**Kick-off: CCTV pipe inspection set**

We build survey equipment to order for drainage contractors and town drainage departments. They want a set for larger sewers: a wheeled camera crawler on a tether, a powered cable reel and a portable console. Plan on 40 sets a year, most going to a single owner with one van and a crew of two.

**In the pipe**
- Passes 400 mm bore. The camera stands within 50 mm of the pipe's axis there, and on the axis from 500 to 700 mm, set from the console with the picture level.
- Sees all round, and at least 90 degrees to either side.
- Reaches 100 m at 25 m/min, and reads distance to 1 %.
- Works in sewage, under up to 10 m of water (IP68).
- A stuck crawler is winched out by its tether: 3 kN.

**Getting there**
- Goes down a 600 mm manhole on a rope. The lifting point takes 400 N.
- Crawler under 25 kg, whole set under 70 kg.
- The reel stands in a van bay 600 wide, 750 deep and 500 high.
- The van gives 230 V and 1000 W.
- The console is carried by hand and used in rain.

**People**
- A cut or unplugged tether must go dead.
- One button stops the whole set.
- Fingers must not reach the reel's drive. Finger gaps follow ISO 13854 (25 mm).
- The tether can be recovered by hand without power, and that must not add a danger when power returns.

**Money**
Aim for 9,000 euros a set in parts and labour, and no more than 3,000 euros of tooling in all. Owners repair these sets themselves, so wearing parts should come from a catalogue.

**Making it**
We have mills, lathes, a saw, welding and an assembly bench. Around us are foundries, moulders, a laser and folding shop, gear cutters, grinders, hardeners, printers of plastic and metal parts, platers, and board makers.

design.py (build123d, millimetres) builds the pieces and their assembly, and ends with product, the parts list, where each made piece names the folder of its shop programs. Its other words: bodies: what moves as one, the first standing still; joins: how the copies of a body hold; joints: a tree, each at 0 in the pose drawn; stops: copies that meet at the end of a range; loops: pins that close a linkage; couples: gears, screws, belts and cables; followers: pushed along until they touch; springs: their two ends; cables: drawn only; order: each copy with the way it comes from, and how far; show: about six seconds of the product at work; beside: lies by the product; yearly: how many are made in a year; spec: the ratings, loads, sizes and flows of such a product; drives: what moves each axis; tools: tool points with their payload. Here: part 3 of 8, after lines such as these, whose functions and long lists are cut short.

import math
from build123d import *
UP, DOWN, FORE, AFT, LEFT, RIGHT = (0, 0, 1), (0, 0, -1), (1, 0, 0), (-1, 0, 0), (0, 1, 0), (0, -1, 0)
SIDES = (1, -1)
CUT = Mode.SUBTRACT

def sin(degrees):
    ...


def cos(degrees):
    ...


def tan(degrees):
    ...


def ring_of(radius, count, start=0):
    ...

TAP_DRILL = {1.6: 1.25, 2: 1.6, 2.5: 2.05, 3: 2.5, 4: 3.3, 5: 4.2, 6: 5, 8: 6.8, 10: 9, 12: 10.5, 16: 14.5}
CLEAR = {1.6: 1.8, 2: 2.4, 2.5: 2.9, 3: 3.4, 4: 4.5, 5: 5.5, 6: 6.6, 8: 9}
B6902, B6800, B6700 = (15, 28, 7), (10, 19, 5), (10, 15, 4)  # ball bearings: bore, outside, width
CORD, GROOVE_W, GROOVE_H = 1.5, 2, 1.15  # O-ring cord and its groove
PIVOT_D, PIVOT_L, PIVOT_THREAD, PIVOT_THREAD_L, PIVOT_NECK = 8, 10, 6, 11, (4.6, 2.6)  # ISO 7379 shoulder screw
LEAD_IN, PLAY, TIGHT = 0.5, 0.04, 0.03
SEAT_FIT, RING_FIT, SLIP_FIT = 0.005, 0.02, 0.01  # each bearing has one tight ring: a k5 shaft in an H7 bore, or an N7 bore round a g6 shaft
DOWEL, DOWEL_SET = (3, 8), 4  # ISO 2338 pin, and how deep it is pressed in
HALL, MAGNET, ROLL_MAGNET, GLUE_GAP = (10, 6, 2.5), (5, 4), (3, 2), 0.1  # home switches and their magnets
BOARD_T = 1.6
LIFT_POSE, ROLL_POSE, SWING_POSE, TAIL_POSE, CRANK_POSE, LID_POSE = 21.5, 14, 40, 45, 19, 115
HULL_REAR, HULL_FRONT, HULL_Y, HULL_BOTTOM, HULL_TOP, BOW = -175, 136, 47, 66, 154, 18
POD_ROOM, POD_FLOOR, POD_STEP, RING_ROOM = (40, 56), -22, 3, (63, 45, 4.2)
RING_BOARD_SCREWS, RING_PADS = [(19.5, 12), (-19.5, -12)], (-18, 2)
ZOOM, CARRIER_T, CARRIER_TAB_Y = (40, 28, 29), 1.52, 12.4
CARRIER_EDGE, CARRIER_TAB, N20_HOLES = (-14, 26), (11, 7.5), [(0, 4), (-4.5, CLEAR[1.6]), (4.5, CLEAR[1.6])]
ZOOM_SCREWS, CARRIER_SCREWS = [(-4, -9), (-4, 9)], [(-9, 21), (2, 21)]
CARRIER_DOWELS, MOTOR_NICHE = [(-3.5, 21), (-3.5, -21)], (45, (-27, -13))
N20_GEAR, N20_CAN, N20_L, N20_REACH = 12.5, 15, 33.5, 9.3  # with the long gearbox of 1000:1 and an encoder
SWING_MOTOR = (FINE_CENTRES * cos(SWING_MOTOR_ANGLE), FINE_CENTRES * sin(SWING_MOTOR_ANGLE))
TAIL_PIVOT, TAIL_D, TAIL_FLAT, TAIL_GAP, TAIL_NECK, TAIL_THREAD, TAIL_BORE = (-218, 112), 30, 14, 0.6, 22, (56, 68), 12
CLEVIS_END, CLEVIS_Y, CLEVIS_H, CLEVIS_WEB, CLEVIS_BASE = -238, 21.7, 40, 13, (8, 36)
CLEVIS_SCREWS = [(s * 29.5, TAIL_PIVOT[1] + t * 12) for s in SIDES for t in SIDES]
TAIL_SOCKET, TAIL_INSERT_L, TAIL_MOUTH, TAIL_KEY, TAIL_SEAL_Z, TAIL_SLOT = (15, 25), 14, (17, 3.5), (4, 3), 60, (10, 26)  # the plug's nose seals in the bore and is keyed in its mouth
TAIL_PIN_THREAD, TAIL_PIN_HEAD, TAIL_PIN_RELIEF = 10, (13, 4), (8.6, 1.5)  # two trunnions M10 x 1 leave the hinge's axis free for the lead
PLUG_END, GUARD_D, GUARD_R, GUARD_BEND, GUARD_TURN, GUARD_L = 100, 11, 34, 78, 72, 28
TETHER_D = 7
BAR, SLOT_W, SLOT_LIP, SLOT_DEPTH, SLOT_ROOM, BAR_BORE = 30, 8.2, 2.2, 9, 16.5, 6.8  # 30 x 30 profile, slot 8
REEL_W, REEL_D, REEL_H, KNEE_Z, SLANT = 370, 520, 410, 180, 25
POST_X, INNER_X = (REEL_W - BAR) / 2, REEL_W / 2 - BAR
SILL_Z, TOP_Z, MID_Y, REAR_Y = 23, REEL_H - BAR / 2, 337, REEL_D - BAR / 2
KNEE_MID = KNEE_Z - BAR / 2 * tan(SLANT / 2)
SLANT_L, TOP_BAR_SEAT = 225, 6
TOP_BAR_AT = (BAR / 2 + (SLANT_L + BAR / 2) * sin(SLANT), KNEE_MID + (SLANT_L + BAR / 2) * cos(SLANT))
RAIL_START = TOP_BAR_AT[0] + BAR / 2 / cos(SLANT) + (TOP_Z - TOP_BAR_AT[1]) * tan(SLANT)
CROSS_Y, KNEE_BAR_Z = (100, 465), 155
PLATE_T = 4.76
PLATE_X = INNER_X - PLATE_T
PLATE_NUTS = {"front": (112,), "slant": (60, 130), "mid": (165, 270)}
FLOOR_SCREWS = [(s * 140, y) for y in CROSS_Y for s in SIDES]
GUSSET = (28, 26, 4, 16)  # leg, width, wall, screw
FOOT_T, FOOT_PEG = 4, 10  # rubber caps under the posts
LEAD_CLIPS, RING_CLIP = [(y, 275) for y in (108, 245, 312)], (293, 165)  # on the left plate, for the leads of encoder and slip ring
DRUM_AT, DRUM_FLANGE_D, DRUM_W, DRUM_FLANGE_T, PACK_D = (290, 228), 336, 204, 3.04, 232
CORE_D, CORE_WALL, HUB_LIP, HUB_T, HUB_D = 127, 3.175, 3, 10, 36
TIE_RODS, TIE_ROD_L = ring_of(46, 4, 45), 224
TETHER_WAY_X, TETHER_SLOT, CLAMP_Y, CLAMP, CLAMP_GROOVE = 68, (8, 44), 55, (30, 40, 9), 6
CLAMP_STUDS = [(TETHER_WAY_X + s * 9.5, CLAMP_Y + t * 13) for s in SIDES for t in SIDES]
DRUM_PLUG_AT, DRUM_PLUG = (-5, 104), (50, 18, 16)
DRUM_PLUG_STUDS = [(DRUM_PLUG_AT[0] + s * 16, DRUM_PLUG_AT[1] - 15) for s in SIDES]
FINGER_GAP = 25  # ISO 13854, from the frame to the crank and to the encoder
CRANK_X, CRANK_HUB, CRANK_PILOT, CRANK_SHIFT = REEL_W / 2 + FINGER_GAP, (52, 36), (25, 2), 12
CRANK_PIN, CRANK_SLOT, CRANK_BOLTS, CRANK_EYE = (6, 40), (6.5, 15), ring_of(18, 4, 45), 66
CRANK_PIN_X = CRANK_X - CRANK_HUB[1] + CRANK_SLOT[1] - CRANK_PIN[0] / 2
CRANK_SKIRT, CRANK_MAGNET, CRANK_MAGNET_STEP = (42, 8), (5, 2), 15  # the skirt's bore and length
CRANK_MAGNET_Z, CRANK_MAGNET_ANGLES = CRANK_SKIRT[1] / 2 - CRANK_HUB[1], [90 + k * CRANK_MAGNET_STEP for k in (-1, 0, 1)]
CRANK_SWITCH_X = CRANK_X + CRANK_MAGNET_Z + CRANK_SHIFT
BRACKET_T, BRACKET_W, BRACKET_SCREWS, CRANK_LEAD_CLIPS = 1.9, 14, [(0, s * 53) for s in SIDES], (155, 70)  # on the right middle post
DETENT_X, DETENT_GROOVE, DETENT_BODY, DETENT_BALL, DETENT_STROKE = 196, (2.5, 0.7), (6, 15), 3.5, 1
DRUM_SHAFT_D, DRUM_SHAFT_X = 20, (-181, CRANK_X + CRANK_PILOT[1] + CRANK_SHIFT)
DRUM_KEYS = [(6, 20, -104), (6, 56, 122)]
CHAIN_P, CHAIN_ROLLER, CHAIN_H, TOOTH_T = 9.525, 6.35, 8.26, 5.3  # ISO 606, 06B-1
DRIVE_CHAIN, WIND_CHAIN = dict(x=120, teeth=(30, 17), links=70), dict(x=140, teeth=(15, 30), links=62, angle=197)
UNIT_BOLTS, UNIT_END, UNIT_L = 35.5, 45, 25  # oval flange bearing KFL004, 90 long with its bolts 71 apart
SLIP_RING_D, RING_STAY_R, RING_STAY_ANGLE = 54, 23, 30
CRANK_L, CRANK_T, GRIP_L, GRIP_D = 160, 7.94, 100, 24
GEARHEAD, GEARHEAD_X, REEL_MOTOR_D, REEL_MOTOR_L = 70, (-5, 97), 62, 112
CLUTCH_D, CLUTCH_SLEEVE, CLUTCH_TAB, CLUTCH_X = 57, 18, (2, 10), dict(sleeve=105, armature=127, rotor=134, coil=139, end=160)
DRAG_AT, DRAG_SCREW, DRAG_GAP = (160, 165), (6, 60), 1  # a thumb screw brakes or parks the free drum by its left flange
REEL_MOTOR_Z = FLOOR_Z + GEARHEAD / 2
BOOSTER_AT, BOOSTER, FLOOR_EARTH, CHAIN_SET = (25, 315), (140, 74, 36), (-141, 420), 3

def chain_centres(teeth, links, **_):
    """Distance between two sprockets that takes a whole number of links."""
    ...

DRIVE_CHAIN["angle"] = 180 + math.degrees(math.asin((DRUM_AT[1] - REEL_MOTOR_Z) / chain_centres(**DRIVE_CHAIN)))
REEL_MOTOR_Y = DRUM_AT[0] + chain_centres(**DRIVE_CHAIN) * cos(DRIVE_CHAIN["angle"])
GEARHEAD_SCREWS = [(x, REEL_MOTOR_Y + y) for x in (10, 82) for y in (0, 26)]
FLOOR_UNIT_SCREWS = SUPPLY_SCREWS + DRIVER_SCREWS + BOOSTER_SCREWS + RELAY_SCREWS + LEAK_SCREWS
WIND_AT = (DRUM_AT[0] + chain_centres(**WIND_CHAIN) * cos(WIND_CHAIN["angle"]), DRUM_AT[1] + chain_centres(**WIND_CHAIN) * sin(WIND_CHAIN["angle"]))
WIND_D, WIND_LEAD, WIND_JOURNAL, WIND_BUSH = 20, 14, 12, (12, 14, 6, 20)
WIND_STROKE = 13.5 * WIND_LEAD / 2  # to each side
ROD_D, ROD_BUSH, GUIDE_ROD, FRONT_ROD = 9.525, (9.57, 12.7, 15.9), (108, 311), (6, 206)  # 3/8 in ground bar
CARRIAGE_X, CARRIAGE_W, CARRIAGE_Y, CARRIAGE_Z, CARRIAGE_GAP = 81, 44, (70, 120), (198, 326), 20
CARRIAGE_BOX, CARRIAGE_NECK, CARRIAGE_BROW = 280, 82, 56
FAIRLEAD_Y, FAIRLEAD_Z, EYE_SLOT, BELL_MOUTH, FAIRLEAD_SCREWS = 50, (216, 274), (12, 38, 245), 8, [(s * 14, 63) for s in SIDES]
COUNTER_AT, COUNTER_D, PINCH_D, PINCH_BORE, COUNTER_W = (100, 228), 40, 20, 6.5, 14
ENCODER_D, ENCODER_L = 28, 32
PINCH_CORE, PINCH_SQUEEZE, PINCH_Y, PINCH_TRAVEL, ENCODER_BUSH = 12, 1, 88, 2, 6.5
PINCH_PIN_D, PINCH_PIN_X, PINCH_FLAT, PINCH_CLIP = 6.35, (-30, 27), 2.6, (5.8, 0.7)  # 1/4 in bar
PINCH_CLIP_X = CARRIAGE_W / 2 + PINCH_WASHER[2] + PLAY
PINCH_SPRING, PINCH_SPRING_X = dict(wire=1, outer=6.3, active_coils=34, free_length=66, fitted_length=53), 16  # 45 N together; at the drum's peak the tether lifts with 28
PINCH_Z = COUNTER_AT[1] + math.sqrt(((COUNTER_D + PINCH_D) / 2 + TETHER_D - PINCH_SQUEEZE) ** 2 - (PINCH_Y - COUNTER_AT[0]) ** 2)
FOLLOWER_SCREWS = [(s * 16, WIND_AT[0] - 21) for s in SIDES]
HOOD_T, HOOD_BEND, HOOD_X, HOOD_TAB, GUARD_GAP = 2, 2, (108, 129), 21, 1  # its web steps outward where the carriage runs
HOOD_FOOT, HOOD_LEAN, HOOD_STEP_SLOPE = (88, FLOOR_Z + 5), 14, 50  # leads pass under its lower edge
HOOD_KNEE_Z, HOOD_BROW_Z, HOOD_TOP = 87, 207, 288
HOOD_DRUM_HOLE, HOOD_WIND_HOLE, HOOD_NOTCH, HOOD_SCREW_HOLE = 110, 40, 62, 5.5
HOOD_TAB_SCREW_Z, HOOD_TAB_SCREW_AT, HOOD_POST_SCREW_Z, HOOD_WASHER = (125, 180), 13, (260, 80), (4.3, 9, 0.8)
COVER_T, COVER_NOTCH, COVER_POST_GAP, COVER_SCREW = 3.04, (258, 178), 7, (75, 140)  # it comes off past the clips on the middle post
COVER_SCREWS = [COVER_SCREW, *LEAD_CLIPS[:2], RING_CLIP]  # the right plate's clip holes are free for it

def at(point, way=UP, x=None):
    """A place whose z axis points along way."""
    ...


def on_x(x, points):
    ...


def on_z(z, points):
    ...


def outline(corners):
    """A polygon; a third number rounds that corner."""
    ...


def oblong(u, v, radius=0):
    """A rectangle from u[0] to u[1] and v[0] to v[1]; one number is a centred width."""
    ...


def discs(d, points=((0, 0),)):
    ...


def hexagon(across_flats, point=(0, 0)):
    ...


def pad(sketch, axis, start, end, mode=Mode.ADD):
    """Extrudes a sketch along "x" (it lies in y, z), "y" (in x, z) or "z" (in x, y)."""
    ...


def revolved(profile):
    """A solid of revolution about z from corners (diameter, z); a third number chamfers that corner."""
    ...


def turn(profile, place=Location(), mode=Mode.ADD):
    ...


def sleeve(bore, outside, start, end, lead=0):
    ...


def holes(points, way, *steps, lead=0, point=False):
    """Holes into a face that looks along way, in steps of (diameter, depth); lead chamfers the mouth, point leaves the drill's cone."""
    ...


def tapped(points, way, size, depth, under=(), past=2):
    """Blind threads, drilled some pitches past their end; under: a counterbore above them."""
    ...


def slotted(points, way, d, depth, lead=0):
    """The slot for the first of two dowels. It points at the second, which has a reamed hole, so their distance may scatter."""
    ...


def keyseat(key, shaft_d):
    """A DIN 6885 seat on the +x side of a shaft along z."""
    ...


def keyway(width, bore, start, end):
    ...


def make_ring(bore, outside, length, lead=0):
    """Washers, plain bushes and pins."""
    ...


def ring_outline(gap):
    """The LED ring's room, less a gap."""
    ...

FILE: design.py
def make_led_lens():
    with BuildPart() as lens:
        turn([(0, 0), (6.9, 0), (6.9, 1.5), (4.5, 2.8), (0, 3.3)])
    return lens.part


def make_ring_board():
    with BuildPart() as board:
        pad(ring_outline(0.4), "z", 0, BOARD_T)
        pad(discs(28), "z", 0, BOARD_T, CUT)
        holes(on_z(BOARD_T, RING_BOARD_SCREWS), UP, (2.2, BOARD_T))
    return board.part


def make_zoom_block():
    back = POD_FLOOR + CARRIER_T
    with BuildPart() as block:
        pad(oblong(*ZOOM[1:], 2), "x", back, back + ZOOM[0])
        turn([(0, 0), (27, 0), (27, 6, 0.5), (23, 6), (20, 4), (0, 5)], at((back + ZOOM[0], 0, 0), FORE))
        holes(on_x(back, ZOOM_SCREWS), AFT, (2, 5))
    return block.part


def make_carrier():
    """Bent plate under the zoom block, with a tab for the swing motor."""
    t, (x, z) = CARRIER_T, SWING_MOTOR
    knee, tab = CARRIER_TAB_Y - t, (z - CARRIER_TAB[0] / 2, z + CARRIER_TAB[0] / 2)
    with BuildPart() as carrier:
        pad(outline([(CARRIER_EDGE[0], tab[0], 3), (knee, tab[0]), (knee, CARRIER_EDGE[1], 3), (*CARRIER_EDGE, 3)]), "x", POD_FLOOR, POD_FLOOR + t)
        pad(outline([(POD_FLOOR, knee - 1), (POD_FLOOR + t, knee - 1), (POD_FLOOR + t, CARRIER_TAB_Y, t), (x + CARRIER_TAB[1], CARRIER_TAB_Y), (x + CARRIER_TAB[1], CARRIER_TAB_Y + t), (POD_FLOOR, CARRIER_TAB_Y + t, 2 * t)]), "z", *tab)
        holes(on_x(POD_FLOOR, CARRIER_SCREWS), AFT, (CLEAR[3], t))
        holes(on_x(POD_FLOOR, ZOOM_SCREWS), AFT, (CLEAR[2], t))
        holes(on_x(POD_FLOOR, CARRIER_DOWELS[1:]), AFT, (DOWEL[0], t))
        slotted(on_x(POD_FLOOR, CARRIER_DOWELS), AFT, DOWEL[0], t)
        for u, d in N20_HOLES:
            holes([(x + u, CARRIER_TAB_Y, z)], RIGHT, (d, t))
    return carrier.part

def make_swing_motor():
    """N20 gear motor with its encoder; the face lies on z = 0."""
    with BuildPart() as motor:
        pad(oblong(12, 10), "z", -N20_GEAR, 0)
        pad(discs(12) & oblong(12, 10), "z", -N20_GEAR - N20_CAN, -N20_GEAR)
        pad(oblong(12, 10, 2), "z", -N20_L, -N20_GEAR - N20_CAN)
        pad(discs(4), "z", 0, 0.8)
        holes([(0, 0, 0.8)], UP, (3.05, 8.8))
        turn(sleeve(0, 5, -9, -7), mode=CUT)
        holes([(s * 4.5, 0, 0) for s in SIDES], UP, (1.6, 3))
    return motor.part


def make_swing_motor_shaft():
    with BuildPart() as shaft:
        turn([(0, -8.95), (4.9, -8.95), (4.9, -7.05), (3, -7.05), (3, N20_REACH, 0.2), (0, N20_REACH)])
        pad(oblong((1, 3), 3), "z", 2, N20_REACH, CUT)
    return shaft.part


# ==== Crawler: tail

def make_clevis():
    """Carries the tail; its lower web stops it level, its upper one upright."""
    (x, z), base, gap = TAIL_PIVOT, HULL_REAR - CLEVIS_BASE[0], 2 * (TAIL_FLAT + TAIL_GAP)
    low, high = z - CLEVIS_H / 2, z + CLEVIS_H / 2
    with BuildPart() as clevis:
        pad(outline([(HULL_REAR, CLEVIS_BASE[1]), (base, CLEVIS_BASE[1], 2), (base, CLEVIS_Y, 2.5), (CLEVIS_END, CLEVIS_Y, 2), (CLEVIS_END, -CLEVIS_Y, 2), (base, -CLEVIS_Y, 2.5), (base, -CLEVIS_BASE[1], 2), (HULL_REAR, -CLEVIS_BASE[1])]), "z", low, high)
        pad(oblong((CLEVIS_END - 10, x + TAIL_D / 2), gap, 5), "z", z - TAIL_D / 2, high, CUT)
        pad(oblong((x - CLEVIS_WEB, base), gap, 5), "z", low, z + CLEVIS_WEB, CUT)
        holes([(x, CLEVIS_Y, z)], LEFT, (TAIL_PIN_THREAD, 2 * CLEVIS_Y))
        holes(on_x(HULL_REAR, CLEVIS_SCREWS), FORE, (CLEAR[5], CLEVIS_BASE[0]))
        holes([(HULL_REAR, 0, z)], FORE, (19, CLEVIS_BASE[0]))
    return clevis.part


def make_tail_body(cut=True):
    """Socket shell of the tether's plug, M22 x 1.5; the origin lies on the pivot."""
    (start, end), (bore, depth), (mouth, mouth_l) = TAIL_THREAD, TAIL_SOCKET, TAIL_MOUTH
    with BuildPart() as body:
        turn([(TAIL_BORE, -10), (TAIL_D, -10, 1), (TAIL_D, 26), (TAIL_NECK, 30), (TAIL_NECK, start - 4), (19.5, start - 4), (19.5, start), (TAIL_NECK, start), (TAIL_NECK, end, 1.2),
              (mouth, end), (mouth, end - mouth_l), (bore, end - mouth_l - 2), (bore, end - depth), (TAIL_BORE, end - depth)])
        if cut:
            pad(oblong(40, 40) - oblong(40, 2 * TAIL_FLAT), "z", -10, 30, CUT)
            pad(oblong(TAIL_SLOT[0], (-20, TAIL_SLOT[1]), TAIL_SLOT[0] / 2), "x", -TAIL_D, TAIL_D, CUT)
            pad(oblong((0, TAIL_NECK), TAIL_KEY[0]), "z", end - TAIL_KEY[1], end, CUT)
            holes([(0, TAIL_FLAT, 0)], LEFT, (PIVOT_D, 2 * TAIL_FLAT), lead=0.3)
    return body.part


def make_tail_pin(cut=True):
    """Screws into one cheek of the clevis; the tail turns on its plain tip."""
    (flats, head), (relief, relief_l), d = TAIL_PIN_HEAD, TAIL_PIN_RELIEF, PIVOT_D - PLAY
    tip, cheek = TAIL_BORE / 2 - CLEVIS_Y, TAIL_FLAT + TAIL_GAP + 0.1 - CLEVIS_Y
    with BuildPart() as pin:
        turn([(0, tip), (d, tip, 0.8), (d, cheek), (TAIL_PIN_THREAD, cheek, LEAD_IN), (TAIL_PIN_THREAD, -relief_l), (relief, -relief_l), (relief, 0), (flats + 2, 0), (flats + 2, head, LEAD_IN), (0, head)])
        if cut:
            pad(discs(2 * flats) - hexagon(flats), "z", 1, head, CUT)
    return pin.part


def make_tail_insert():
    """The socket's contacts, potted to their lead."""
    (d, length), end = TAIL_SOCKET, TAIL_THREAD[1]
    with BuildPart() as insert:
        turn(sleeve(0, d - PLAY, end - length, end - length + TAIL_INSERT_L, LEAD_IN))
    return insert.part


def make_tether_plug():
    (start, end), nose, tip = TAIL_THREAD, TAIL_SOCKET[0] - 0.1, TAIL_THREAD[1] - TAIL_SOCKET[1] + TAIL_INSERT_L
    with BuildPart() as plug:
        turn([(TAIL_NECK, start), (29, start, 1), (29, end + 4, 1), (25, end + 4), (25, end + 7), (28, end + 7, 1), (28, PLUG_END - 14, 1), (24, PLUG_END - 14), (24, PLUG_END - 7), (15, PLUG_END), (GUARD_D, PLUG_END),
              (GUARD_D, PLUG_END - 8), (TETHER_D, PLUG_END - 8), (TETHER_D, end + 10), (0, end + 10), (0, tip), (nose, tip, LEAD_IN), (nose, end), (TAIL_NECK, end)])
        turn(sleeve(TAIL_SOCKET[0] - 2 * GROOVE_H, TAIL_MOUTH[0], TAIL_SEAL_Z - GROOVE_W / 2, TAIL_SEAL_Z + GROOVE_W / 2), mode=CUT)
        pad(oblong((0, 9.8), TAIL_KEY[0] - 0.2), "z", end - TAIL_KEY[1] + 0.3, end)
        pad(discs(40) - hexagon(25), "z", PLUG_END - 24, PLUG_END - 14, CUT)
    return plug.part


def guard_path():
    bend = Edge.make_circle(GUARD_R, Plane((GUARD_R, 0, 0), x_dir=AFT, z_dir=LEFT), 0, GUARD_BEND)
    return Wire([Edge.make_line((0, 0, -8), (0, 0, 0)), bend, Edge.make_line(bend @ 1, bend @ 1 + (bend % 1) * GUARD_L)])


def make_spring_guard():
    with BuildPart() as guard:
        with BuildSketch(Plane.XY.offset(-8)):
            Circle(GUARD_D / 2)
            Circle(TETHER_D / 2 + 0.5, mode=CUT)
        sweep(path=guard_path())
    return guard.part


# ==== Reel: frame

def bar_section(closed=False):
    """Corners and hollows of the slotted profile; closed: without the slot in its -v face."""
    half, floor = BAR / 2, BAR / 2 - SLOT_DEPTH
    room = [(-SLOT_ROOM / 2, half - SLOT_LIP), (-SLOT_ROOM / 2, floor + 4), (4 - SLOT_ROOM / 2, floor), (SLOT_ROOM / 2 - 4, floor), (SLOT_ROOM / 2, floor + 4), (SLOT_ROOM / 2, half - SLOT_LIP)]
    slot = [(-SLOT_W / 2, half), (-SLOT_W / 2, half - SLOT_LIP), *room, (SLOT_W / 2, half - SLOT_LIP), (SLOT_W / 2, half)]
    corners, hollows = [], [ring_of(BAR_BORE / 2, 24)]
    for k in range(4):
        def turned(points):
            return [(round(u * cos(90 * k) + v * sin(90 * k), 6), round(v * cos(90 * k) - u * sin(90 * k), 6)) for u, v in points]
        shut = closed and k == 2
        corners += turned([(1 - half, half)] + slot * (not shut) + [(half - 1, half)])
        hollows += [turned(room)] * shut
    return corners, hollows


def bar(length, start=0, end=0, closed=False, foot=0):
    """Profile along z, from foot to length; start and end tilt those cuts about x."""
    corners, hollows = bar_section(closed)
    section = outline(corners) - discs(BAR_BORE) - [outline(h) for h in hollows[1:]]
    pad(section, "z", -BAR, length + BAR)
    pad(outline([(-BAR, foot - BAR * tan(start)), (BAR, foot + BAR * tan(start)), (BAR, length + BAR * tan(end)), (-BAR, length - BAR * tan(end))]), "x", -BAR, BAR, Mode.INTERSECT)


def tapped_ends(*ends):
    for z in ends:
        holes([(0, 0, z)], UP if z else DOWN, (8, 22))


def screw_ways(way, *places):
    """Cross holes for the M8 screws that go into the end of another bar."""
    holes([(way[0] * BAR / 2, way[1] * BAR / 2, z) for z in places], way, (15, SLOT_DEPTH), (8.5, BAR))


SILL_L, MID_POST_L, RAIL_L = REEL_D - 2 * BAR, TOP_Z - SILL_Z - BAR, REEL_D - RAIL_START


def make_front_post():
    """The knee bar's hole is sunk from both sides, so that one piece serves left and right."""
    with BuildPart() as post:
        bar(KNEE_MID, end=-SLANT / 2, foot=FOOT_T)
        screw_ways(RIGHT, SILL_Z)
        screw_ways(FORE, KNEE_BAR_Z)
        screw_ways(AFT, KNEE_BAR_Z)
    return post.part


def make_slant_post():
    with BuildPart() as post:
        bar(SLANT_L, start=SLANT / 2)
    return post.part


def make_mid_post():
    with BuildPart() as post:
        bar(MID_POST_L)
        tapped_ends(0, MID_POST_L)
    return post.part


def make_rear_post():
    with BuildPart() as post:
        bar(TOP_Z - BAR / 2, foot=FOOT_T)
        tapped_ends(TOP_Z - BAR / 2)
        screw_ways(LEFT, SILL_Z)
    return post.part


def make_sill():
    with BuildPart() as sill:
        bar(SILL_L)
        tapped_ends(0, SILL_L)
        screw_ways(LEFT, MID_Y - BAR)
        for way in (FORE, AFT):
            screw_ways(way, *[y - BAR for y in CROSS_Y])
    return sill.part


def make_top_rail():
    with BuildPart() as rail:
        bar(RAIL_L, start=-SLANT)
        holes([(0, 0, -5)], DOWN, (8, 34))
        screw_ways(RIGHT, MID_Y - RAIL_START, REAR_Y - RAIL_START)
    return rail.part


def make_top_bar():
    rise = TOP_Z - TOP_BAR_AT[1]
    with BuildPart() as top:
        bar(REEL_W, closed=True)
        way = Vector(sin(SLANT), -cos(SLANT), 0)
        holes([Vector(-rise * cos(SLANT), -rise * sin(SLANT), z) + way * 22 for z in (BAR / 2, REEL_W - BAR / 2)], way, (14.5, 22 - TOP_BAR_SEAT), (8.5, 50))
    return top.part


def make_cross_bar():
    with BuildPart() as cross:
        bar(2 * INNER_X)
        tapped_ends(0, 2 * INNER_X)
    return cross.part


def make_knee_bar():
    with BuildPart() as cross:
        bar(2 * PLATE_X)
        tapped_ends(0, 2 * PLATE_X)
    return cross.part


def make_reel_foot():
    with BuildPart() as foot:
        pad(oblong(BAR, BAR, 2), "z", 0, FOOT_T)
        turn([(0, FOOT_T), (BAR_BORE + 0.4, FOOT_T), (BAR_BORE + 0.4, FOOT_T + FOOT_PEG, 1), (0, FOOT_T + FOOT_PEG)])
    return foot.part


def slot_nut_section():
    return outline([(-3.9, -0.6), (-3.9, -SLOT_LIP), (-7.8, -SLOT_LIP), (-7.8, -4.8), (-5.6, -7), (5.6, -7), (7.8, -4.8), (7.8, -SLOT_LIP), (3.9, -SLOT_LIP), (3.9, -0.6)])


def make_slot_nut(size=6):
    """z = 0 is the profile's face, and the slot runs along x."""
    with BuildPart() as nut:
        pad(slot_nut_section(), "x", -8, 8)
        holes([(0, 0, 0)], UP, (size, SLOT_DEPTH))
    return nut.part


def make_inner_corner():
    """Hidden corner connector; its legs lie in the slots of two faces that meet at the origin."""
    with BuildPart() as corner:
        pad(slot_nut_section(), "x", 1, 26)
        add(corner.part.mirror(Plane((0, 0, 0), z_dir=(1, 0, -1))))
        pad(outline([(-7, -7), (2, -7), (2, -0.6), (-0.6, -0.6), (-0.6, 2), (-7, 2)]), "y", -3.9, 3.9)
        holes([(18, 0, 0)], UP, (6, SLOT_DEPTH))
        holes([(0, 0, 18)], FORE, (6, SLOT_DEPTH))
    return corner.part


def make_gusset():
    leg, width, wall, screw = GUSSET
    with BuildPart() as gusset:
        pad(outline([(0, 0), (leg, 0), (leg, wall), (wall, leg), (0, leg)]), "y", -width / 2, width / 2)
        pad(oblong((wall, leg), (wall, leg)), "y", 3 - width / 2, width / 2 - 3, CUT)
        holes([(screw, 0, wall)], UP, (CLEAR[6], wall))
        holes([(wall, 0, screw)], FORE, (CLEAR[6], wall))
    return gusset.part


def on_slant(distance):
    return BAR / 2 + distance * sin(SLANT), KNEE_MID + distance * cos(SLANT)


def on_hood_front(z, ahead=0):
    return HOOD_FOOT[0] - (z - HOOD_FOOT[1]) * tan(HOOD_LEAN) - ahead * cos(HOOD_LEAN), z - ahead * sin(HOOD_LEAN)


HOOD_TAB_SCREWS = [on_hood_front(z, HOOD_TAB_SCREW_AT) for z in HOOD_TAB_SCREW_Z]
PLATE_SCREWS = [(BAR / 2, z) for z in PLATE_NUTS["front"]] + [on_slant(d) for d in PLATE_NUTS["slant"]] + [(MID_Y, z) for z in PLATE_NUTS["mid"]]
UNIT_SCREWS = [(DRUM_AT[0], DRUM_AT[1] + s * UNIT_BOLTS) for s in SIDES]
RING_STAY = (DRUM_AT[0] - RING_STAY_R * cos(RING_STAY_ANGLE), DRUM_AT[1] - RING_STAY_R * sin(RING_STAY_ANGLE))


def make_side_plate():
    """Splices the knee and carries drum, level wind and rods; it lies in y, z."""
    with BuildPart() as plate:
        pad(outline([(2, 100, 5), (60, 100, 8), (100, 150, 20), (MID_Y + 13, 150, 5), (MID_Y + 13, 288, 5), (235, 288, 20), (215, 262, 20), (150, 262, 15), (120, 325, 10), (72, 325, 10), (24, 226, 10), (-10, 226, 8), (-10, 205, 8), (2, 180, 10)]), "z", 0, PLATE_T)
        pad(oblong((150, 245), (180, 235), 15), "z", 0, PLATE_T, CUT)
        pad(discs(36, [DRUM_AT]), "z", 0, PLATE_T, CUT)
        pad(discs(ENCODER_D + 2 * FINGER_GAP, [COUNTER_AT]), "z", 0, PLATE_T, CUT)  # a finger's room round the encoder at the end of its stroke
        holes(on_z(PLATE_T, LEAD_CLIPS + [RING_CLIP, COVER_SCREW] + HOOD_TAB_SCREWS), UP, (4, PLATE_T))
        holes(on_z(PLATE_T, [DRAG_AT]), UP, (DRAG_SCREW[0], PLATE_T))
        holes(on_z(PLATE_T, PLATE_SCREWS + [GUIDE_ROD, FRONT_ROD]), UP, (CLEAR[6], PLATE_T))
        holes(on_z(PLATE_T, [(BAR / 2, KNEE_BAR_Z)] + UNIT_SCREWS), UP, (CLEAR[8], PLATE_T))
        holes(on_z(PLATE_T, [WIND_AT]), UP, (WIND_BUSH[1], PLATE_T))
        holes(on_z(PLATE_T, [RING_STAY]), UP, (CLEAR[4], PLATE_T))
    return plate.part


def make_floor_plate():
    with BuildPart() as plate:
        pad(oblong(2 * INNER_X - 12, (CROSS_Y[0] - BAR / 2, REEL_D - 5), 6), "z", 0, PLATE_T)
        pad(oblong(CLUTCH_TAB[0] + 3, CLUTCH_TAB[1] + 1, 1).moved(Pos(CLUTCH_X["coil"] + CLUTCH_TAB[0] / 2, REEL_MOTOR_Y)), "z", 0, PLATE_T, CUT)
        for x, y in GEARHEAD_SCREWS:  # slots, by which the chain is tightened
            pad(oblong(CLEAR[6], CLEAR[6] + 2 * CHAIN_SET, CLEAR[6] / 2).moved(Pos(x, y)), "z", 0, PLATE_T, CUT)
        holes(on_z(PLATE_T, FLOOR_SCREWS), UP, (CLEAR[6], PLATE_T))
        holes(on_z(PLATE_T, FLOOR_UNIT_SCREWS), UP, (CLEAR[4], PLATE_T))
        holes(on_z(PLATE_T, [FLOOR_EARTH]), UP, (4, PLATE_T))
    return plate.part


def make_boxed_unit(size, screws, centre, fins=True):
    """A supply, driver or relay, potted in its case, with moulded leads and threads below."""
    with BuildPart() as unit:
        pad(oblong(*size[:2], 1), "z", 0, size[2])
        for y in range(8, size[1] - 8, 10) if fins else ():
            pad(oblong(size[0], (y - size[1] / 2, y + 6 - size[1] / 2)), "z", size[2] - 5, size[2], CUT)
        holes([(x - centre[0], y - centre[1], 0) for x, y in screws], DOWN, (4, 7))
    return unit.part


def make_earth_tag():
    """Ring terminal for M4; the wire leaves along +x."""
    with BuildPart() as tag:
        pad(discs(8) + oblong((0, 8), 4.2), "z", 0, 1.6)
        turn(sleeve(0, 4.2, 7, 14), at((0, 0, 2.1), FORE))
        holes([(0, 0, 1.6)], UP, (4.3, 1.6))
        holes([(14, 0, 2.1)], FORE, (2.6, 6))
    return tag.part


# ==== Reel: drum and drive; these pieces turn about their own z

def make_drum_flange():
    with BuildPart() as flange:
        pad(discs(DRUM_FLANGE_D), "z", 0, DRUM_FLANGE_T)
        pad(discs(HUB_D + 0.5) + discs(CLEAR[6], TIE_RODS) + discs(4, CLAMP_STUDS + DRUM_PLUG_STUDS), "z", 0, DRUM_FLANGE_T, CUT)
        pad(oblong(*TETHER_SLOT, TETHER_SLOT[0] / 2).moved(Pos(TETHER_WAY_X, 0)), "z", 0, DRUM_FLANGE_T, CUT)
    return flange.part


def make_tether_clamp():
    """Its groove is shallower than the tether is thick."""
    width, length, height = CLAMP
    with BuildPart() as clamp:
        pad(oblong(width, length, 3), "z", 0, height)
        pad(oblong(TETHER_D, length), "z", 0, CLAMP_GROOVE, CUT)
        holes([(x - TETHER_WAY_X, y - CLAMP_Y, height) for x, y in CLAMP_STUDS], UP, (CLEAR[4], height))
    return clamp.part


def make_drum_plug():
    """Plug and socket as mated, on their foot."""
    length, width, height = DRUM_PLUG
    with BuildPart() as plug:
        pad(oblong(width, (0, height), 4), "x", -length / 2, length / 2)
        pad(oblong(length - 6, (-21, 0), 3), "z", 0, CLAMP[2])
        holes([(x - DRUM_PLUG_AT[0], y - DRUM_PLUG_AT[1], 0) for x, y in DRUM_PLUG_STUDS], DOWN, (CLEAR[4], height))
    return plug.part


def make_drum_core():
    half = DRUM_W / 2 - HUB_LIP
    with BuildPart() as core:
        turn(sleeve(CORE_D - 2 * CORE_WALL, CORE_D, -half, half))
    return core.part


def make_drum_hub():
    face, end, pilot = DRUM_W / 2, DRIVE_CHAIN["x"] - TOOTH_T / 2, CORE_D - 2 * CORE_WALL - 0.4
    with BuildPart() as hub:
        turn([(DRUM_SHAFT_D, face - HUB_T, LEAD_IN), (pilot, face - HUB_T, 1), (pilot, face - HUB_LIP), (CORE_D, face - HUB_LIP), (CORE_D, face), (HUB_D, face), (HUB_D, end, LEAD_IN), (DRUM_SHAFT_D, end, LEAD_IN)])
        holes(on_z(face, TIE_RODS), UP, (CLEAR[6], HUB_T))
        keyway(6, DRUM_SHAFT_D, face - HUB_T, end)
    return hub.part


def make_tether_pack():
    """120 m of tether as it lies on the drum."""
    count = int(DRUM_W / TETHER_D)
    step, crest = DRUM_W / count, PACK_D / 2
    with BuildPart() as pack:
        with BuildSketch(Plane.XZ):
            with BuildLine():
                Polyline((crest - 2.5, DRUM_W / 2), (CORE_D / 2, DRUM_W / 2), (CORE_D / 2, -DRUM_W / 2), (crest - 2.5, -DRUM_W / 2))
                for z in [k * step - DRUM_W / 2 for k in range(count)]:
                    ThreePointArc((crest - 2.5, z), (crest, z + step / 2), (crest - 2.5, z + step))
            make_face()
        revolve(axis=Axis.Z)
    return pack.part


def make_drum_shaft():
    d, (start, end), (width, depth) = DRUM_SHAFT_D - 0.02, DRUM_SHAFT_X, DETENT_GROOVE
    with BuildPart() as shaft:
        turn(sleeve(0, d, start, end, 1))
        for z in (DETENT_X, DETENT_X + CRANK_SHIFT):
            turn(sleeve(d - 2 * depth, 2 * d, z - width / 2, z + width / 2), mode=CUT)
        holes([(d / 2, 0, CRANK_PIN_X)], FORE, (CRANK_PIN[0] - TIGHT, d))
        tapped([(0, 0, end)], UP, 8, 13)
        for key in DRUM_KEYS:
            keyseat(key, DRUM_SHAFT_D)
    return shaft.part


def make_sprocket(teeth, bore, key, hub_d, hub_end):
    """06B-1, finished bore; a tooth gap lies on +x."""
    pitch = CHAIN_P / 2 / sin(180 / teeth)
    tip, seat = pitch + 2, CHAIN_ROLLER / 2 + 0.05
    gap = outline([(pitch - 1, seat - 0.2), (tip + 1, seat + 1.5), (tip + 1, -seat - 1.5), (pitch - 1, 0.2 - seat)]) + discs(2 * seat, [(pitch, 0)])
    with BuildPart() as sprocket:
        turn([(bore, -TOOTH_T / 2), (2 * tip, -TOOTH_T / 2, 1), (2 * tip, TOOTH_T / 2, 1), (bore, TOOTH_T / 2)])
        turn(sleeve(bore, hub_d, *sorted((0, hub_end))))
        pad(Sketch() + [gap.rotate(Axis.Z, k * 360 / teeth) for k in range(teeth)], "z", -TOOTH_T, TOOTH_T, CUT)
        keyway(key, bore, -30, 30)
    return sprocket.part


def chain_pins(teeth, links, angle, **_):
    """Where the pins lie; the drum's sprocket stands at the origin, the other on +x."""
    centres, radii = chain_centres(teeth, links), [CHAIN_P / 2 / sin(180 / n) for n in teeth]
    lean = math.degrees(math.asin((radii[0] - radii[1]) / centres))
    run, wrap = centres * cos(lean) / CHAIN_P, teeth[1] * (0.5 - lean / 180)
    phase = ((lean - 90 + angle - CRANK_POSE) * teeth[0] / 360 + 2 * run + wrap) % 1
    pins = []
    for k in [n + phase for n in range(links)]:
        if k < run:
            pins.append(Vector(0, radii[0]).rotate(Axis.Z, -lean) + Vector(cos(lean), -sin(lean)) * k * CHAIN_P)
        elif k < run + wrap:
            pins.append(Vector(centres, 0) + Vector(0, radii[1]).rotate(Axis.Z, -lean - (k - run) * 360 / teeth[1]))
        elif k < 2 * run + wrap:
            pins.append(Vector(centres, 0) + Vector(0, -radii[1]).rotate(Axis.Z, lean) - Vector(cos(lean), sin(lean)) * (k - run - wrap) * CHAIN_P)
        else:
            pins.append(Vector(0, -radii[0]).rotate(Axis.Z, lean - (k - 2 * run - wrap) * 360 / teeth[0]))
    return pins


def sprocket_turn(chain):
    """The turn that lays a tooth gap of the far sprocket under a roller."""
    pin = max(chain_pins(**chain), key=lambda p: p.X) - Vector(chain_centres(**chain), 0)
    return chain["angle"] + math.degrees(math.atan2(pin.Y, pin.X))


def make_chain(chain):
    pins = chain_pins(**chain)
    links = [Location((p + q) / 2, (0, 0, math.degrees(math.atan2(q.Y - p.Y, q.X - p.X)))) for p, q in zip(pins, pins[1:] + pins[:1])]
    with BuildPart() as loop:
        for first, height, inside, outside in ((0, CHAIN_H, 2.9, 4.3), (1, CHAIN_H - 0.8, 4.3, 5.4)):
            plate = oblong(CHAIN_P + height, height, height / 2)
            for s in SIDES:
                pad(Sketch() + [plate.moved(place) for place in links[first::2]], "z", s * inside, s * outside)
        pad(discs(CHAIN_ROLLER, [(p.X, p.Y) for p in pins]), "z", -2.9, 2.9)
    return loop.part


def make_unit_housing():
    with BuildPart() as housing:
        pad(outline([(-UNIT_BOLTS - 5, -8), (-14, -23), (14, -23), (UNIT_BOLTS + 5, -8), (UNIT_BOLTS + 5, 8), (14, 23), (-14, 23), (-UNIT_BOLTS - 5, 8)]) + discs(2 * (UNIT_END - UNIT_BOLTS), [(s * UNIT_BOLTS, 0) for s in SIDES]), "z", 0, 7)
        turn(sleeve(0, 54, 0, 17))
        holes([(0, 0, 17)], UP, (28.1, 4), (36, 14), (28.1, 15), (36, 17))
        holes([(s * UNIT_BOLTS, 0, 7) for s in SIDES], UP, (CLEAR[8], 7))
    return housing.part


def make_unit_ring():
    with BuildPart() as ring:
        turn([(DRUM_SHAFT_D, 0), (28, 0), (28, 3.05), (35.9, 3.05), (35.9, 12.95), (28, 12.95), (28, UNIT_L), (DRUM_SHAFT_D, UNIT_L)])
        holes([(14, 0, UNIT_L - 4)], FORE, (5, 10))
    return ring.part


RING_L = PLATE_X - DRIVE_CHAIN["x"] + TOOTH_T / 2


def make_ring_stator():
    """Through-bore slip ring; z = 0 lies on the side plate."""
    with BuildPart() as stator:
        turn([(28.1, 0), (SLIP_RING_D, 0), (SLIP_RING_D, RING_L - 8, 1), (28.1, RING_L - 8), (28.1, 20), (34, 20), (34, 4), (28.1, 4)])
        holes([(-RING_STAY_R, 0, 0)], DOWN, (4, 8))
    return stator.part


def make_ring_rotor():
    with BuildPart() as rotor:
        turn([(DRUM_SHAFT_D, -PLATE_T), (28, -PLATE_T), (28, 4.05), (33.9, 4.05), (33.9, 19.95), (28, 19.95), (28, RING_L), (DRUM_SHAFT_D, RING_L)])
        holes([(14, 0, RING_L - 4)], FORE, (4, 10))
    return rotor.part


def make_crank():
    with BuildPart() as crank:
        with BuildSketch():
            with BuildLine():
                Polyline((0, 15), (CRANK_L, 9), (CRANK_L, -9), (0, -15), close=True)
            make_face()
            add(discs(CRANK_EYE) + discs(18, [(CRANK_L, 0)]))
        extrude(amount=CRANK_T)
        holes([(0, 0, CRANK_T)], UP, (CRANK_PILOT[0] + 0.3, CRANK_T))
        holes(on_z(CRANK_T, CRANK_BOLTS), UP, (CLEAR[5], CRANK_T))
        holes([(CRANK_L, 0, CRANK_T)], UP, (8, CRANK_T))
    return crank.part


def make_crank_hub():
    """The crank's arm lies on z = 0."""
    (d, length), (pilot, pilot_l), bore = CRANK_HUB, CRANK_PILOT, DRUM_SHAFT_D + PLAY
    skirt, skirt_l = CRANK_SKIRT
    with BuildPart() as hub:
        turn([(bore, skirt_l - length, LEAD_IN), (skirt, skirt_l - length), (skirt, -length, LEAD_IN), (d, -length, LEAD_IN), (d, 0, LEAD_IN), (pilot, 0), (pilot, pilot_l, 0.3), (bore, pilot_l, 0.3)])
        pad(oblong(2 * d, CRANK_SLOT[0]), "z", -length, CRANK_SLOT[1] - length, CUT)
        tapped(on_z(0, CRANK_BOLTS), UP, 5, 9.5)
        holes([(d / 2, 0, DETENT_X - CRANK_X)], FORE, (DETENT_BODY[0], d / 2))
        for way in [Vector(cos(a), sin(a)) for a in CRANK_MAGNET_ANGLES]:
            holes([way * d / 2 + (0, 0, CRANK_MAGNET_Z)], way, (CRANK_MAGNET[0] + GLUE_GAP, CRANK_MAGNET[1]), point=True)
    return hub.part


def make_switch_bracket():
    """Its nose carries the crank's switch behind the crank's round eye, where the arm does not sweep past it."""
    with BuildPart() as bracket:
        pad(oblong(BRACKET_W, 2 * BRACKET_SCREWS[0][1] + BRACKET_W, 3), "z", 0, BRACKET_T)
        pad(oblong((0, CRANK_SWITCH_X - POST_X + HALL[1] / 2 + 1), BRACKET_W, 2), "z", 0, BRACKET_T)
        holes(on_z(BRACKET_T, BRACKET_SCREWS), UP, (CLEAR[4], BRACKET_T))
    return bracket.part


def make_plunger():
    """Its nose lies on z = 0."""
    size, length = DETENT_BODY
    with BuildPart() as body:
        turn(sleeve(0, size, 0, length, 0.6))
        holes([(0, 0, 0)], DOWN, (DETENT_BALL + 0.05, DETENT_BALL + 0.1))
        pad(hexagon(size / 2), "z", length - size / 2, length, CUT)
    return body.part


def make_plunger_ball():
    with BuildPart() as ball:
        Sphere(DETENT_BALL / 2)
    return ball.part


def make_grip():
    """Fixed machine handle."""
    with BuildPart() as grip:
        with BuildSketch(Plane.XZ):
            with BuildLine():
                Polyline((0, GRIP_L), (0, -CRANK_T), (4, -CRANK_T), (4, 0), (9, 0), (9, 14))
                ThreePointArc((9, 14), (6.5, 23), (7.5, 30))
                ThreePointArc((7.5, 30), (9, 33), (7.5, 36))
                ThreePointArc((7.5, 36), (6, 44), (9, 56))
                ThreePointArc((9, 56), (GRIP_D / 2, 75), (6, 97))
                ThreePointArc((6, 97), (3.3, 99.2), (0, GRIP_L))
            make_face()
        revolve(axis=Axis.Z)
    return grip.part


def make_reel_gearhead():
    """Spur gearhead; z = 0 is its output face, its foot lies toward -y."""
    length = GEARHEAD_X[1] - GEARHEAD_X[0]
    with BuildPart() as gearhead:
        pad(oblong(GEARHEAD, GEARHEAD, 5), "z", -length, 0)
        pad(discs(34), "z", 0, 4)
        holes([(0, 0, 4)], UP, (12.05, 14))
        turn(sleeve(0, 16, -13, -10), mode=CUT)
        holes([(y - REEL_MOTOR_Y, -GEARHEAD / 2, x - GEARHEAD_X[1]) for x, y in GEARHEAD_SCREWS], RIGHT, (6, 11))
    return gearhead.part


def make_reel_motor():
    with BuildPart() as motor:
        turn([(0, 0), (REEL_MOTOR_D + 4, 0), (REEL_MOTOR_D + 4, -8), (REEL_MOTOR_D, -8), (REEL_MOTOR_D, -REEL_MOTOR_L), (0, -REEL_MOTOR_L)])
    return motor.part


def make_clutch_armature():
    """Runs free on the motor's shaft, and carries the sprocket on its keyed sleeve."""
    start, disc, teeth, *_ = CLUTCH_X.values()
    shoulder = DRIVE_CHAIN["x"] + TOOTH_T / 2
    with BuildPart() as armature:
        turn([(12.05, start), (CLUTCH_SLEEVE, start, LEAD_IN), (CLUTCH_SLEEVE, shoulder), (24, shoulder), (24, disc), (CLUTCH_D - 4, disc, 1), (CLUTCH_D - 4, teeth), (12.05, teeth)])
        pad(oblong((CLUTCH_SLEEVE / 2 - 1, CLUTCH_SLEEVE / 2 + 2.5), 6), "z", start + 1, shoulder)
    return armature.part


def make_clutch_rotor():
    *_, teeth, coil, end = CLUTCH_X.values()
    with BuildPart() as rotor:
        turn([(12, teeth), (CLUTCH_D - 4, teeth), (CLUTCH_D - 4, coil - 0.5), (26, coil - 0.5), (26, coil + 6), (32, coil + 6), (32, end - 6), (26, end - 6), (26, end), (12, end)])
        keyway(MOTOR_KEY[0], 12, teeth, end)
    return rotor.part

def make_clutch_coil():
    """Rides on the rotor's bearing; its tab stands in a slot of the floor plate."""
    *_, start, end = CLUTCH_X.values()
    with BuildPart() as coil:
        turn([(26.1, start), (CLUTCH_D, start), (CLUTCH_D, end - 2, 1), (26.1, end - 2), (26.1, end - 5.95), (32.1, end - 5.95), (32.1, start + 5.95), (26.1, start + 5.95)])
        pad(oblong(CLUTCH_TAB[1], (-GEARHEAD / 2 - PLATE_T, 2 - CLUTCH_D / 2)), "z", start, start + CLUTCH_TAB[0])
    return coil.part


def make_drag_screw():
    size, length = DRAG_SCREW
    with BuildPart() as screw:
        turn([(0, -length), (size, -length, 0.6), (size, 0), (24, 0, LEAD_IN), (24, 5, LEAD_IN), (0, 5)])
    return screw.part


MOTOR_KEY = (4, 20, (CLUTCH_X["rotor"] + CLUTCH_X["end"]) / 2 - GEARHEAD_X[1])


def make_reel_motor_shaft():
    end, hub = CLUTCH_X["end"] - GEARHEAD_X[1], CLUTCH_X["sleeve"] - GEARHEAD_X[1]
    with BuildPart() as shaft:
        turn([(0, -12.95), (15.9, -12.95), (15.9, -10.05), (12, -10.05), (12, 5), (15, 5), (15, hub), (12, hub), (12, end), (11.5, end), (11.5, end + 1.1), (12, end + 1.1), (12, end + 3, LEAD_IN), (0, end + 3)])
        keyseat(MOTOR_KEY, 12)
    return shaft.part


# ==== Reel: chain guard; these pieces lie in y, z

HOOD_STEP = 2 * HOOD_BEND + HOOD_T
HOOD_REAR, HOOD_REAR_END = MID_Y + BAR / 2 - HOOD_BEND, POST_X + BAR / 3
HOOD_KNEE, HOOD_BROW = on_hood_front(HOOD_KNEE_Z), on_hood_front(HOOD_BROW_Z)
HOOD_RIDGE = (HOOD_KNEE[0] + (HOOD_TOP - HOOD_KNEE_Z) / tan(HOOD_STEP_SLOPE), HOOD_TOP)
WIND_WEB = [HOOD_KNEE, HOOD_BROW, HOOD_RIDGE]
DRIVE_WEB = [HOOD_FOOT, on_hood_front(HOOD_KNEE_Z - HOOD_STEP * cos(HOOD_LEAN) / cos(HOOD_STEP_SLOPE - HOOD_LEAN)),
             (HOOD_RIDGE[0] + HOOD_STEP / sin(HOOD_STEP_SLOPE), HOOD_TOP), (HOOD_REAR, HOOD_TOP), (HOOD_REAR, HOOD_FOOT[1])]
HOOD_WALLS = {
    "step": (*[(y + HOOD_STEP * sin(HOOD_STEP_SLOPE), z - HOOD_STEP * cos(HOOD_STEP_SLOPE)) for y, z in (HOOD_KNEE, HOOD_RIDGE)], HOOD_X[0], HOOD_X[1] + HOOD_T, HOOD_STEP),
    "front": (HOOD_KNEE, HOOD_BROW, HOOD_X[1], PLATE_X, HOOD_TAB), "slope": (HOOD_BROW, HOOD_RIDGE, HOOD_X[1], PLATE_X - GUARD_GAP),
    "toe": (*DRIVE_WEB[:2], HOOD_X[0], PLATE_X - GUARD_GAP), "top": (*DRIVE_WEB[2:4], HOOD_X[0], PLATE_X - GUARD_GAP), "rear": (*DRIVE_WEB[3:], HOOD_X[0], HOOD_REAR_END),
}


def hood_wall(start, end, low, high, lip=0):
    """Bent up from the left of a web's edge; with a lip it is bent flat again, and ends so far from that edge."""
    t, inner, outer, along = HOOD_T, HOOD_BEND, HOOD_BEND + HOOD_T, Vector(end) - Vector(start)
    rim = [(outer, high - t, inner), (lip + t, high - t), (lip + t, high), (inner, high, outer)] if lip else [(outer, high), (inner, high)]
    section = outline([(-t, low), (outer, low, outer), *rim, (inner, low + t, inner), (-t, low + t)]) & oblong((0, lip or outer), (low, high))
    extrude(Plane(start, x_dir=Vector(UP).cross(along), z_dir=along) * section.face(), amount=along.length, dir=along.normalized())


def make_chain_hood():
    """Bent hot from one blank; its front tab is screwed to the right plate, its rear wall to the middle post."""
    with BuildPart() as hood:
        for web, x in zip((DRIVE_WEB, WIND_WEB), HOOD_X):
            pad(outline(web), "z", x, x + HOOD_T)
        for wall in HOOD_WALLS.values():
            hood_wall(*wall)
        notch = oblong(HOOD_NOTCH, (-2 * HOOD_NOTCH, HOOD_NOTCH / 2), HOOD_NOTCH / 2).moved(Pos(REEL_MOTOR_Y, REEL_MOTOR_Z))
        pad(discs(HOOD_DRUM_HOLE, [DRUM_AT]) + discs(HOOD_WIND_HOLE, [WIND_AT]) + notch, "z", HOOD_X[0], HOOD_X[1] + HOOD_T, CUT)
        holes(on_z(PLATE_X, HOOD_TAB_SCREWS), UP, (HOOD_SCREW_HOLE, HOOD_T))
        holes([(HOOD_REAR + HOOD_BEND, z, POST_X) for z in HOOD_POST_SCREW_Z], AFT, (HOOD_SCREW_HOLE, HOOD_T))
    return hood.part


def make_chain_cover():
    """Shuts the right plate's two windows and the bay under it; the clutch's coil, which stands still, fills its opening."""
    (notch_y, notch_z), low, rear = COVER_NOTCH, SILL_Z + BAR / 2 + GUARD_GAP, MID_Y - BAR / 2 - COVER_POST_GAP
    along_post = [(BAR / 2 + (z - KNEE_MID) * tan(SLANT) + (BAR / 2 + GUARD_GAP) / cos(SLANT), z, 5) for z in (HOOD_TOP, HOOD_BROW_Z)]
    coil = CLUTCH_D + 2 * GUARD_GAP
    with BuildPart() as cover:
        pad(outline([(HOOD_FOOT[0] - HOOD_STEP, low, 5), (rear, low, 5), (rear, notch_z, 5), (notch_y, notch_z, 10), (notch_y, HOOD_TOP, 5), *along_post]), "z", 0, COVER_T)
        pad(oblong(coil + 2 * CHAIN_SET, coil, coil / 2).moved(Pos(REEL_MOTOR_Y, REEL_MOTOR_Z)), "z", 0, COVER_T, CUT)
        holes(on_z(COVER_T, [WIND_AT]), UP, (WIND_BUSH[1] + 2 * GUARD_GAP, COVER_T))
        holes(on_z(COVER_T, COVER_SCREWS), UP, (CLEAR[4], COVER_T))
    return cover.part


# ==== Reel: level wind and rollers

WIND_HUB = 13
WIND_KEY = (4, 12, WIND_CHAIN["x"] - 5)


def make_wind_screw():
    """Self-reversing screw: a right-hand and a left-hand groove cross each other."""
    shoulder, d = WIND_CHAIN["x"] - WIND_HUB, WIND_JOURNAL - PLAY
    with BuildPart() as screw:
        turn([(0, -INNER_X - 1), (d, -INNER_X - 1, LEAD_IN), (d, 1.2 - PLATE_X), (WIND_D, 1.2 - PLATE_X), (WIND_D, shoulder), (d, shoulder), (d, INNER_X + 1, LEAD_IN), (0, INNER_X + 1)])
        turns, end = round(2 * WIND_STROKE / WIND_LEAD), WIND_STROKE + CARRIAGE_W / 2
        for s in SIDES:
            lean = s * math.degrees(math.atan(WIND_LEAD / 2 / WIND_D))
            groove = revolved(sleeve(WIND_D - 3, 2 * WIND_D, -1.5, 1.5)).rotate(Axis.X, lean)
            add([groove.moved(Pos(0, 0, (k - turns / 2) * WIND_LEAD)) for k in range(turns + 1)], mode=CUT)
            turn(sleeve(0, WIND_D + 6, s * end, s * (end + 5)))  # the follower turns back at these collars
        keyseat(WIND_KEY, WIND_JOURNAL)
    return screw.part


def make_follower():
    """The screw's nut, with its swivelling pawl; its long bore guides the carriage, which the rod only keeps upright."""
    top = CARRIAGE_Z[0] - WIND_AT[1]
    with BuildPart() as nut:
        pad(outline([(-15, -15, 6), (15, -15, 6), (15, 5), (8, top), (-27, top), (-27, top - 6), (-15, top - 6)]), "z", -CARRIAGE_W / 2, CARRIAGE_W / 2)
        holes([(0, 0, CARRIAGE_W / 2)], UP, (WIND_D + 0.06, CARRIAGE_W))
        holes([(y - WIND_AT[0], top, x) for x, y in FOLLOWER_SCREWS], LEFT, (CLEAR[4], 6))
    return nut.part


def make_rod():
    with BuildPart() as rod:
        turn(sleeve(0, ROD_D, -PLATE_X, PLATE_X, LEAD_IN))
        for s in SIDES:
            tapped([(0, 0, s * PLATE_X)], (0, 0, s), 6, 11)
    return rod.part


def make_collar():
    with BuildPart() as collar:
        turn(sleeve(ROD_D + PLAY, 22, 0, 16, LEAD_IN))
        holes([(11, 0, 8)], FORE, (6, 11))
    return collar.part


def make_carriage():
    (front, back), (low, high), half = CARRIAGE_Y, CARRIAGE_Z, CARRIAGE_W / 2
    slot = PINCH_PIN_D + 0.1
    with BuildPart() as carriage:
        pad(outline([(front, FAIRLEAD_Z[0]), (front + 10, low), (back, low), (back, high, 3), (CARRIAGE_NECK, high, 2), (CARRIAGE_NECK, CARRIAGE_BOX + 14, 6), (front + 3, CARRIAGE_BOX, 6),
                     (CARRIAGE_BROW, CARRIAGE_BOX, 2), (CARRIAGE_BROW, FAIRLEAD_Z[1]), (front, FAIRLEAD_Z[1])]), "x", -half, half)
        pad(oblong(CARRIAGE_GAP, (low - 20, CARRIAGE_BOX - 2.5), 8.5), "y", front, back, CUT)
        pad(oblong(slot, PINCH_PIN_D + 2 * PINCH_TRAVEL, slot / 2).moved(Pos(PINCH_Y, PINCH_Z)), "x", -half, half, CUT)
        holes([(half, *GUIDE_ROD)], FORE, (ROD_BUSH[1], CARRIAGE_W), lead=LEAD_IN)
        holes([(half, *COUNTER_AT)], FORE, (B6800[1] + PLAY, half + CARRIAGE_GAP / 2 + B6800[2]), (B6800[1] - 3, CARRIAGE_W - ENCODER_BUSH), lead=LEAD_IN)  # the bearings are set in retaining compound
        holes([(-half, *COUNTER_AT)], AFT, (10, half))  # M10 x 1 for the encoder's bush
        holes([(s * PINCH_SPRING_X, PINCH_Y, high) for s in SIDES], UP, (8, 11), (TAP_DRILL[8], high - PINCH_Z + PINCH_TRAVEL + 4), point=True)
        holes(on_z(CARRIAGE_BOX, FAIRLEAD_SCREWS), UP, (CLEAR[4], CARRIAGE_BOX - FAIRLEAD_Z[1]))
        tapped(on_z(low, FOLLOWER_SCREWS), DOWN, 4, 9)
    return carriage.part


def make_fairlead():
    """The tether's eye, with a bell mouth."""
    (low, high), (width, height, middle), half = FAIRLEAD_Z, EYE_SLOT, CARRIAGE_W / 2
    with BuildPart() as fairlead:
        pad(outline([(-half, low, 6), (half, low, 6), (half, high), (-half, high)]), "y", FAIRLEAD_Y, CARRIAGE_Y[0])
        pad(oblong(width, (middle - height / 2, middle + height / 2), width / 2), "y", FAIRLEAD_Y, CARRIAGE_Y[0], CUT)
        fillet(fairlead.faces().sort_by(Axis.Y)[0].inner_wires()[0].edges(), BELL_MOUTH)
        tapped(on_z(high, FAIRLEAD_SCREWS), UP, 4, 11.5)
    return fairlead.part


def make_counter_wheel():
    """Its plain rim only touches the tether, and measures 125.7 mm a turn."""
    bore, half, hub = B6800[0], COUNTER_W / 2, CARRIAGE_GAP / 2 - 0.05
    with BuildPart() as wheel:
        turn([(bore, -hub, 0.3), (12.5, -hub), (12.5, -half), (COUNTER_D, -half, LEAD_IN), (COUNTER_D, half, LEAD_IN), (12.5, half), (12.5, hub), (bore, hub, 0.3)])
        holes([(COUNTER_D / 2, 0, 0)], FORE, (4, COUNTER_D / 2))
    return wheel.part


def make_counter_axle():
    """Takes the tether's load off the encoder, whose shaft lies in its bore; the wheel's set screw passes through it."""
    half = CARRIAGE_GAP / 2 + B6800[2]
    with BuildPart() as axle:
        turn(sleeve(6, B6800[0] - SLIP_FIT, -half, half, 0.3))
        holes([(B6800[0] / 2, 0, 0)], FORE, (4.1, B6800[0] / 2))
    return axle.part


def make_pinch_pin():
    """Slides in the carriage's slots; the springs stand on its flats."""
    groove, clip = PINCH_CLIP
    with BuildPart() as pin:
        turn(sleeve(0, PINCH_PIN_D, *PINCH_PIN_X, LEAD_IN))
        for s in SIDES:
            turn(sleeve(groove, 2 * PINCH_PIN_D, s * (PINCH_CLIP_X - 0.1), s * (PINCH_CLIP_X + clip)), mode=CUT)
            pad(oblong(2 * PINCH_PIN_D, (PINCH_FLAT, PINCH_PIN_D)), "z", s * PINCH_SPRING_X - 3.5, s * PINCH_SPRING_X + 3.5, CUT)
    return pin.part


def make_pinch_spring():
    return make_ring(PINCH_SPRING["outer"] - 2 * PINCH_SPRING["wire"], PINCH_SPRING["outer"], PINCH_SPRING["fitted_length"])


def make_pinch_roller():
    with BuildPart() as roller:
        turn([(PINCH_BORE, -9.8), (PINCH_CORE, -9.8, 1), (PINCH_CORE, 9.8, 1), (PINCH_BORE, 9.8)])
    return roller.part


def make_encoder():
    with BuildPart() as encoder:
        turn([(0, -ENCODER_L), (ENCODER_D, -ENCODER_L, 1), (ENCODER_D, -10, 1), (16, -10), (16, 0), (10, 0), (10, ENCODER_BUSH, 0.5), (6.05, ENCODER_BUSH), (6.05, -12), (9, -12), (9, -14), (0, -14)])
    return encoder.part


def make_encoder_shaft():
    with BuildPart() as shaft:
        turn([(0, -13.95), (8.9, -13.95), (8.9, -12.05), (5.98, -12.05), (5.98, 28, 0.3), (0, 28)])
        pad(oblong((2.5, 4), 6), "z", 16, 28, CUT)
    return shaft.part
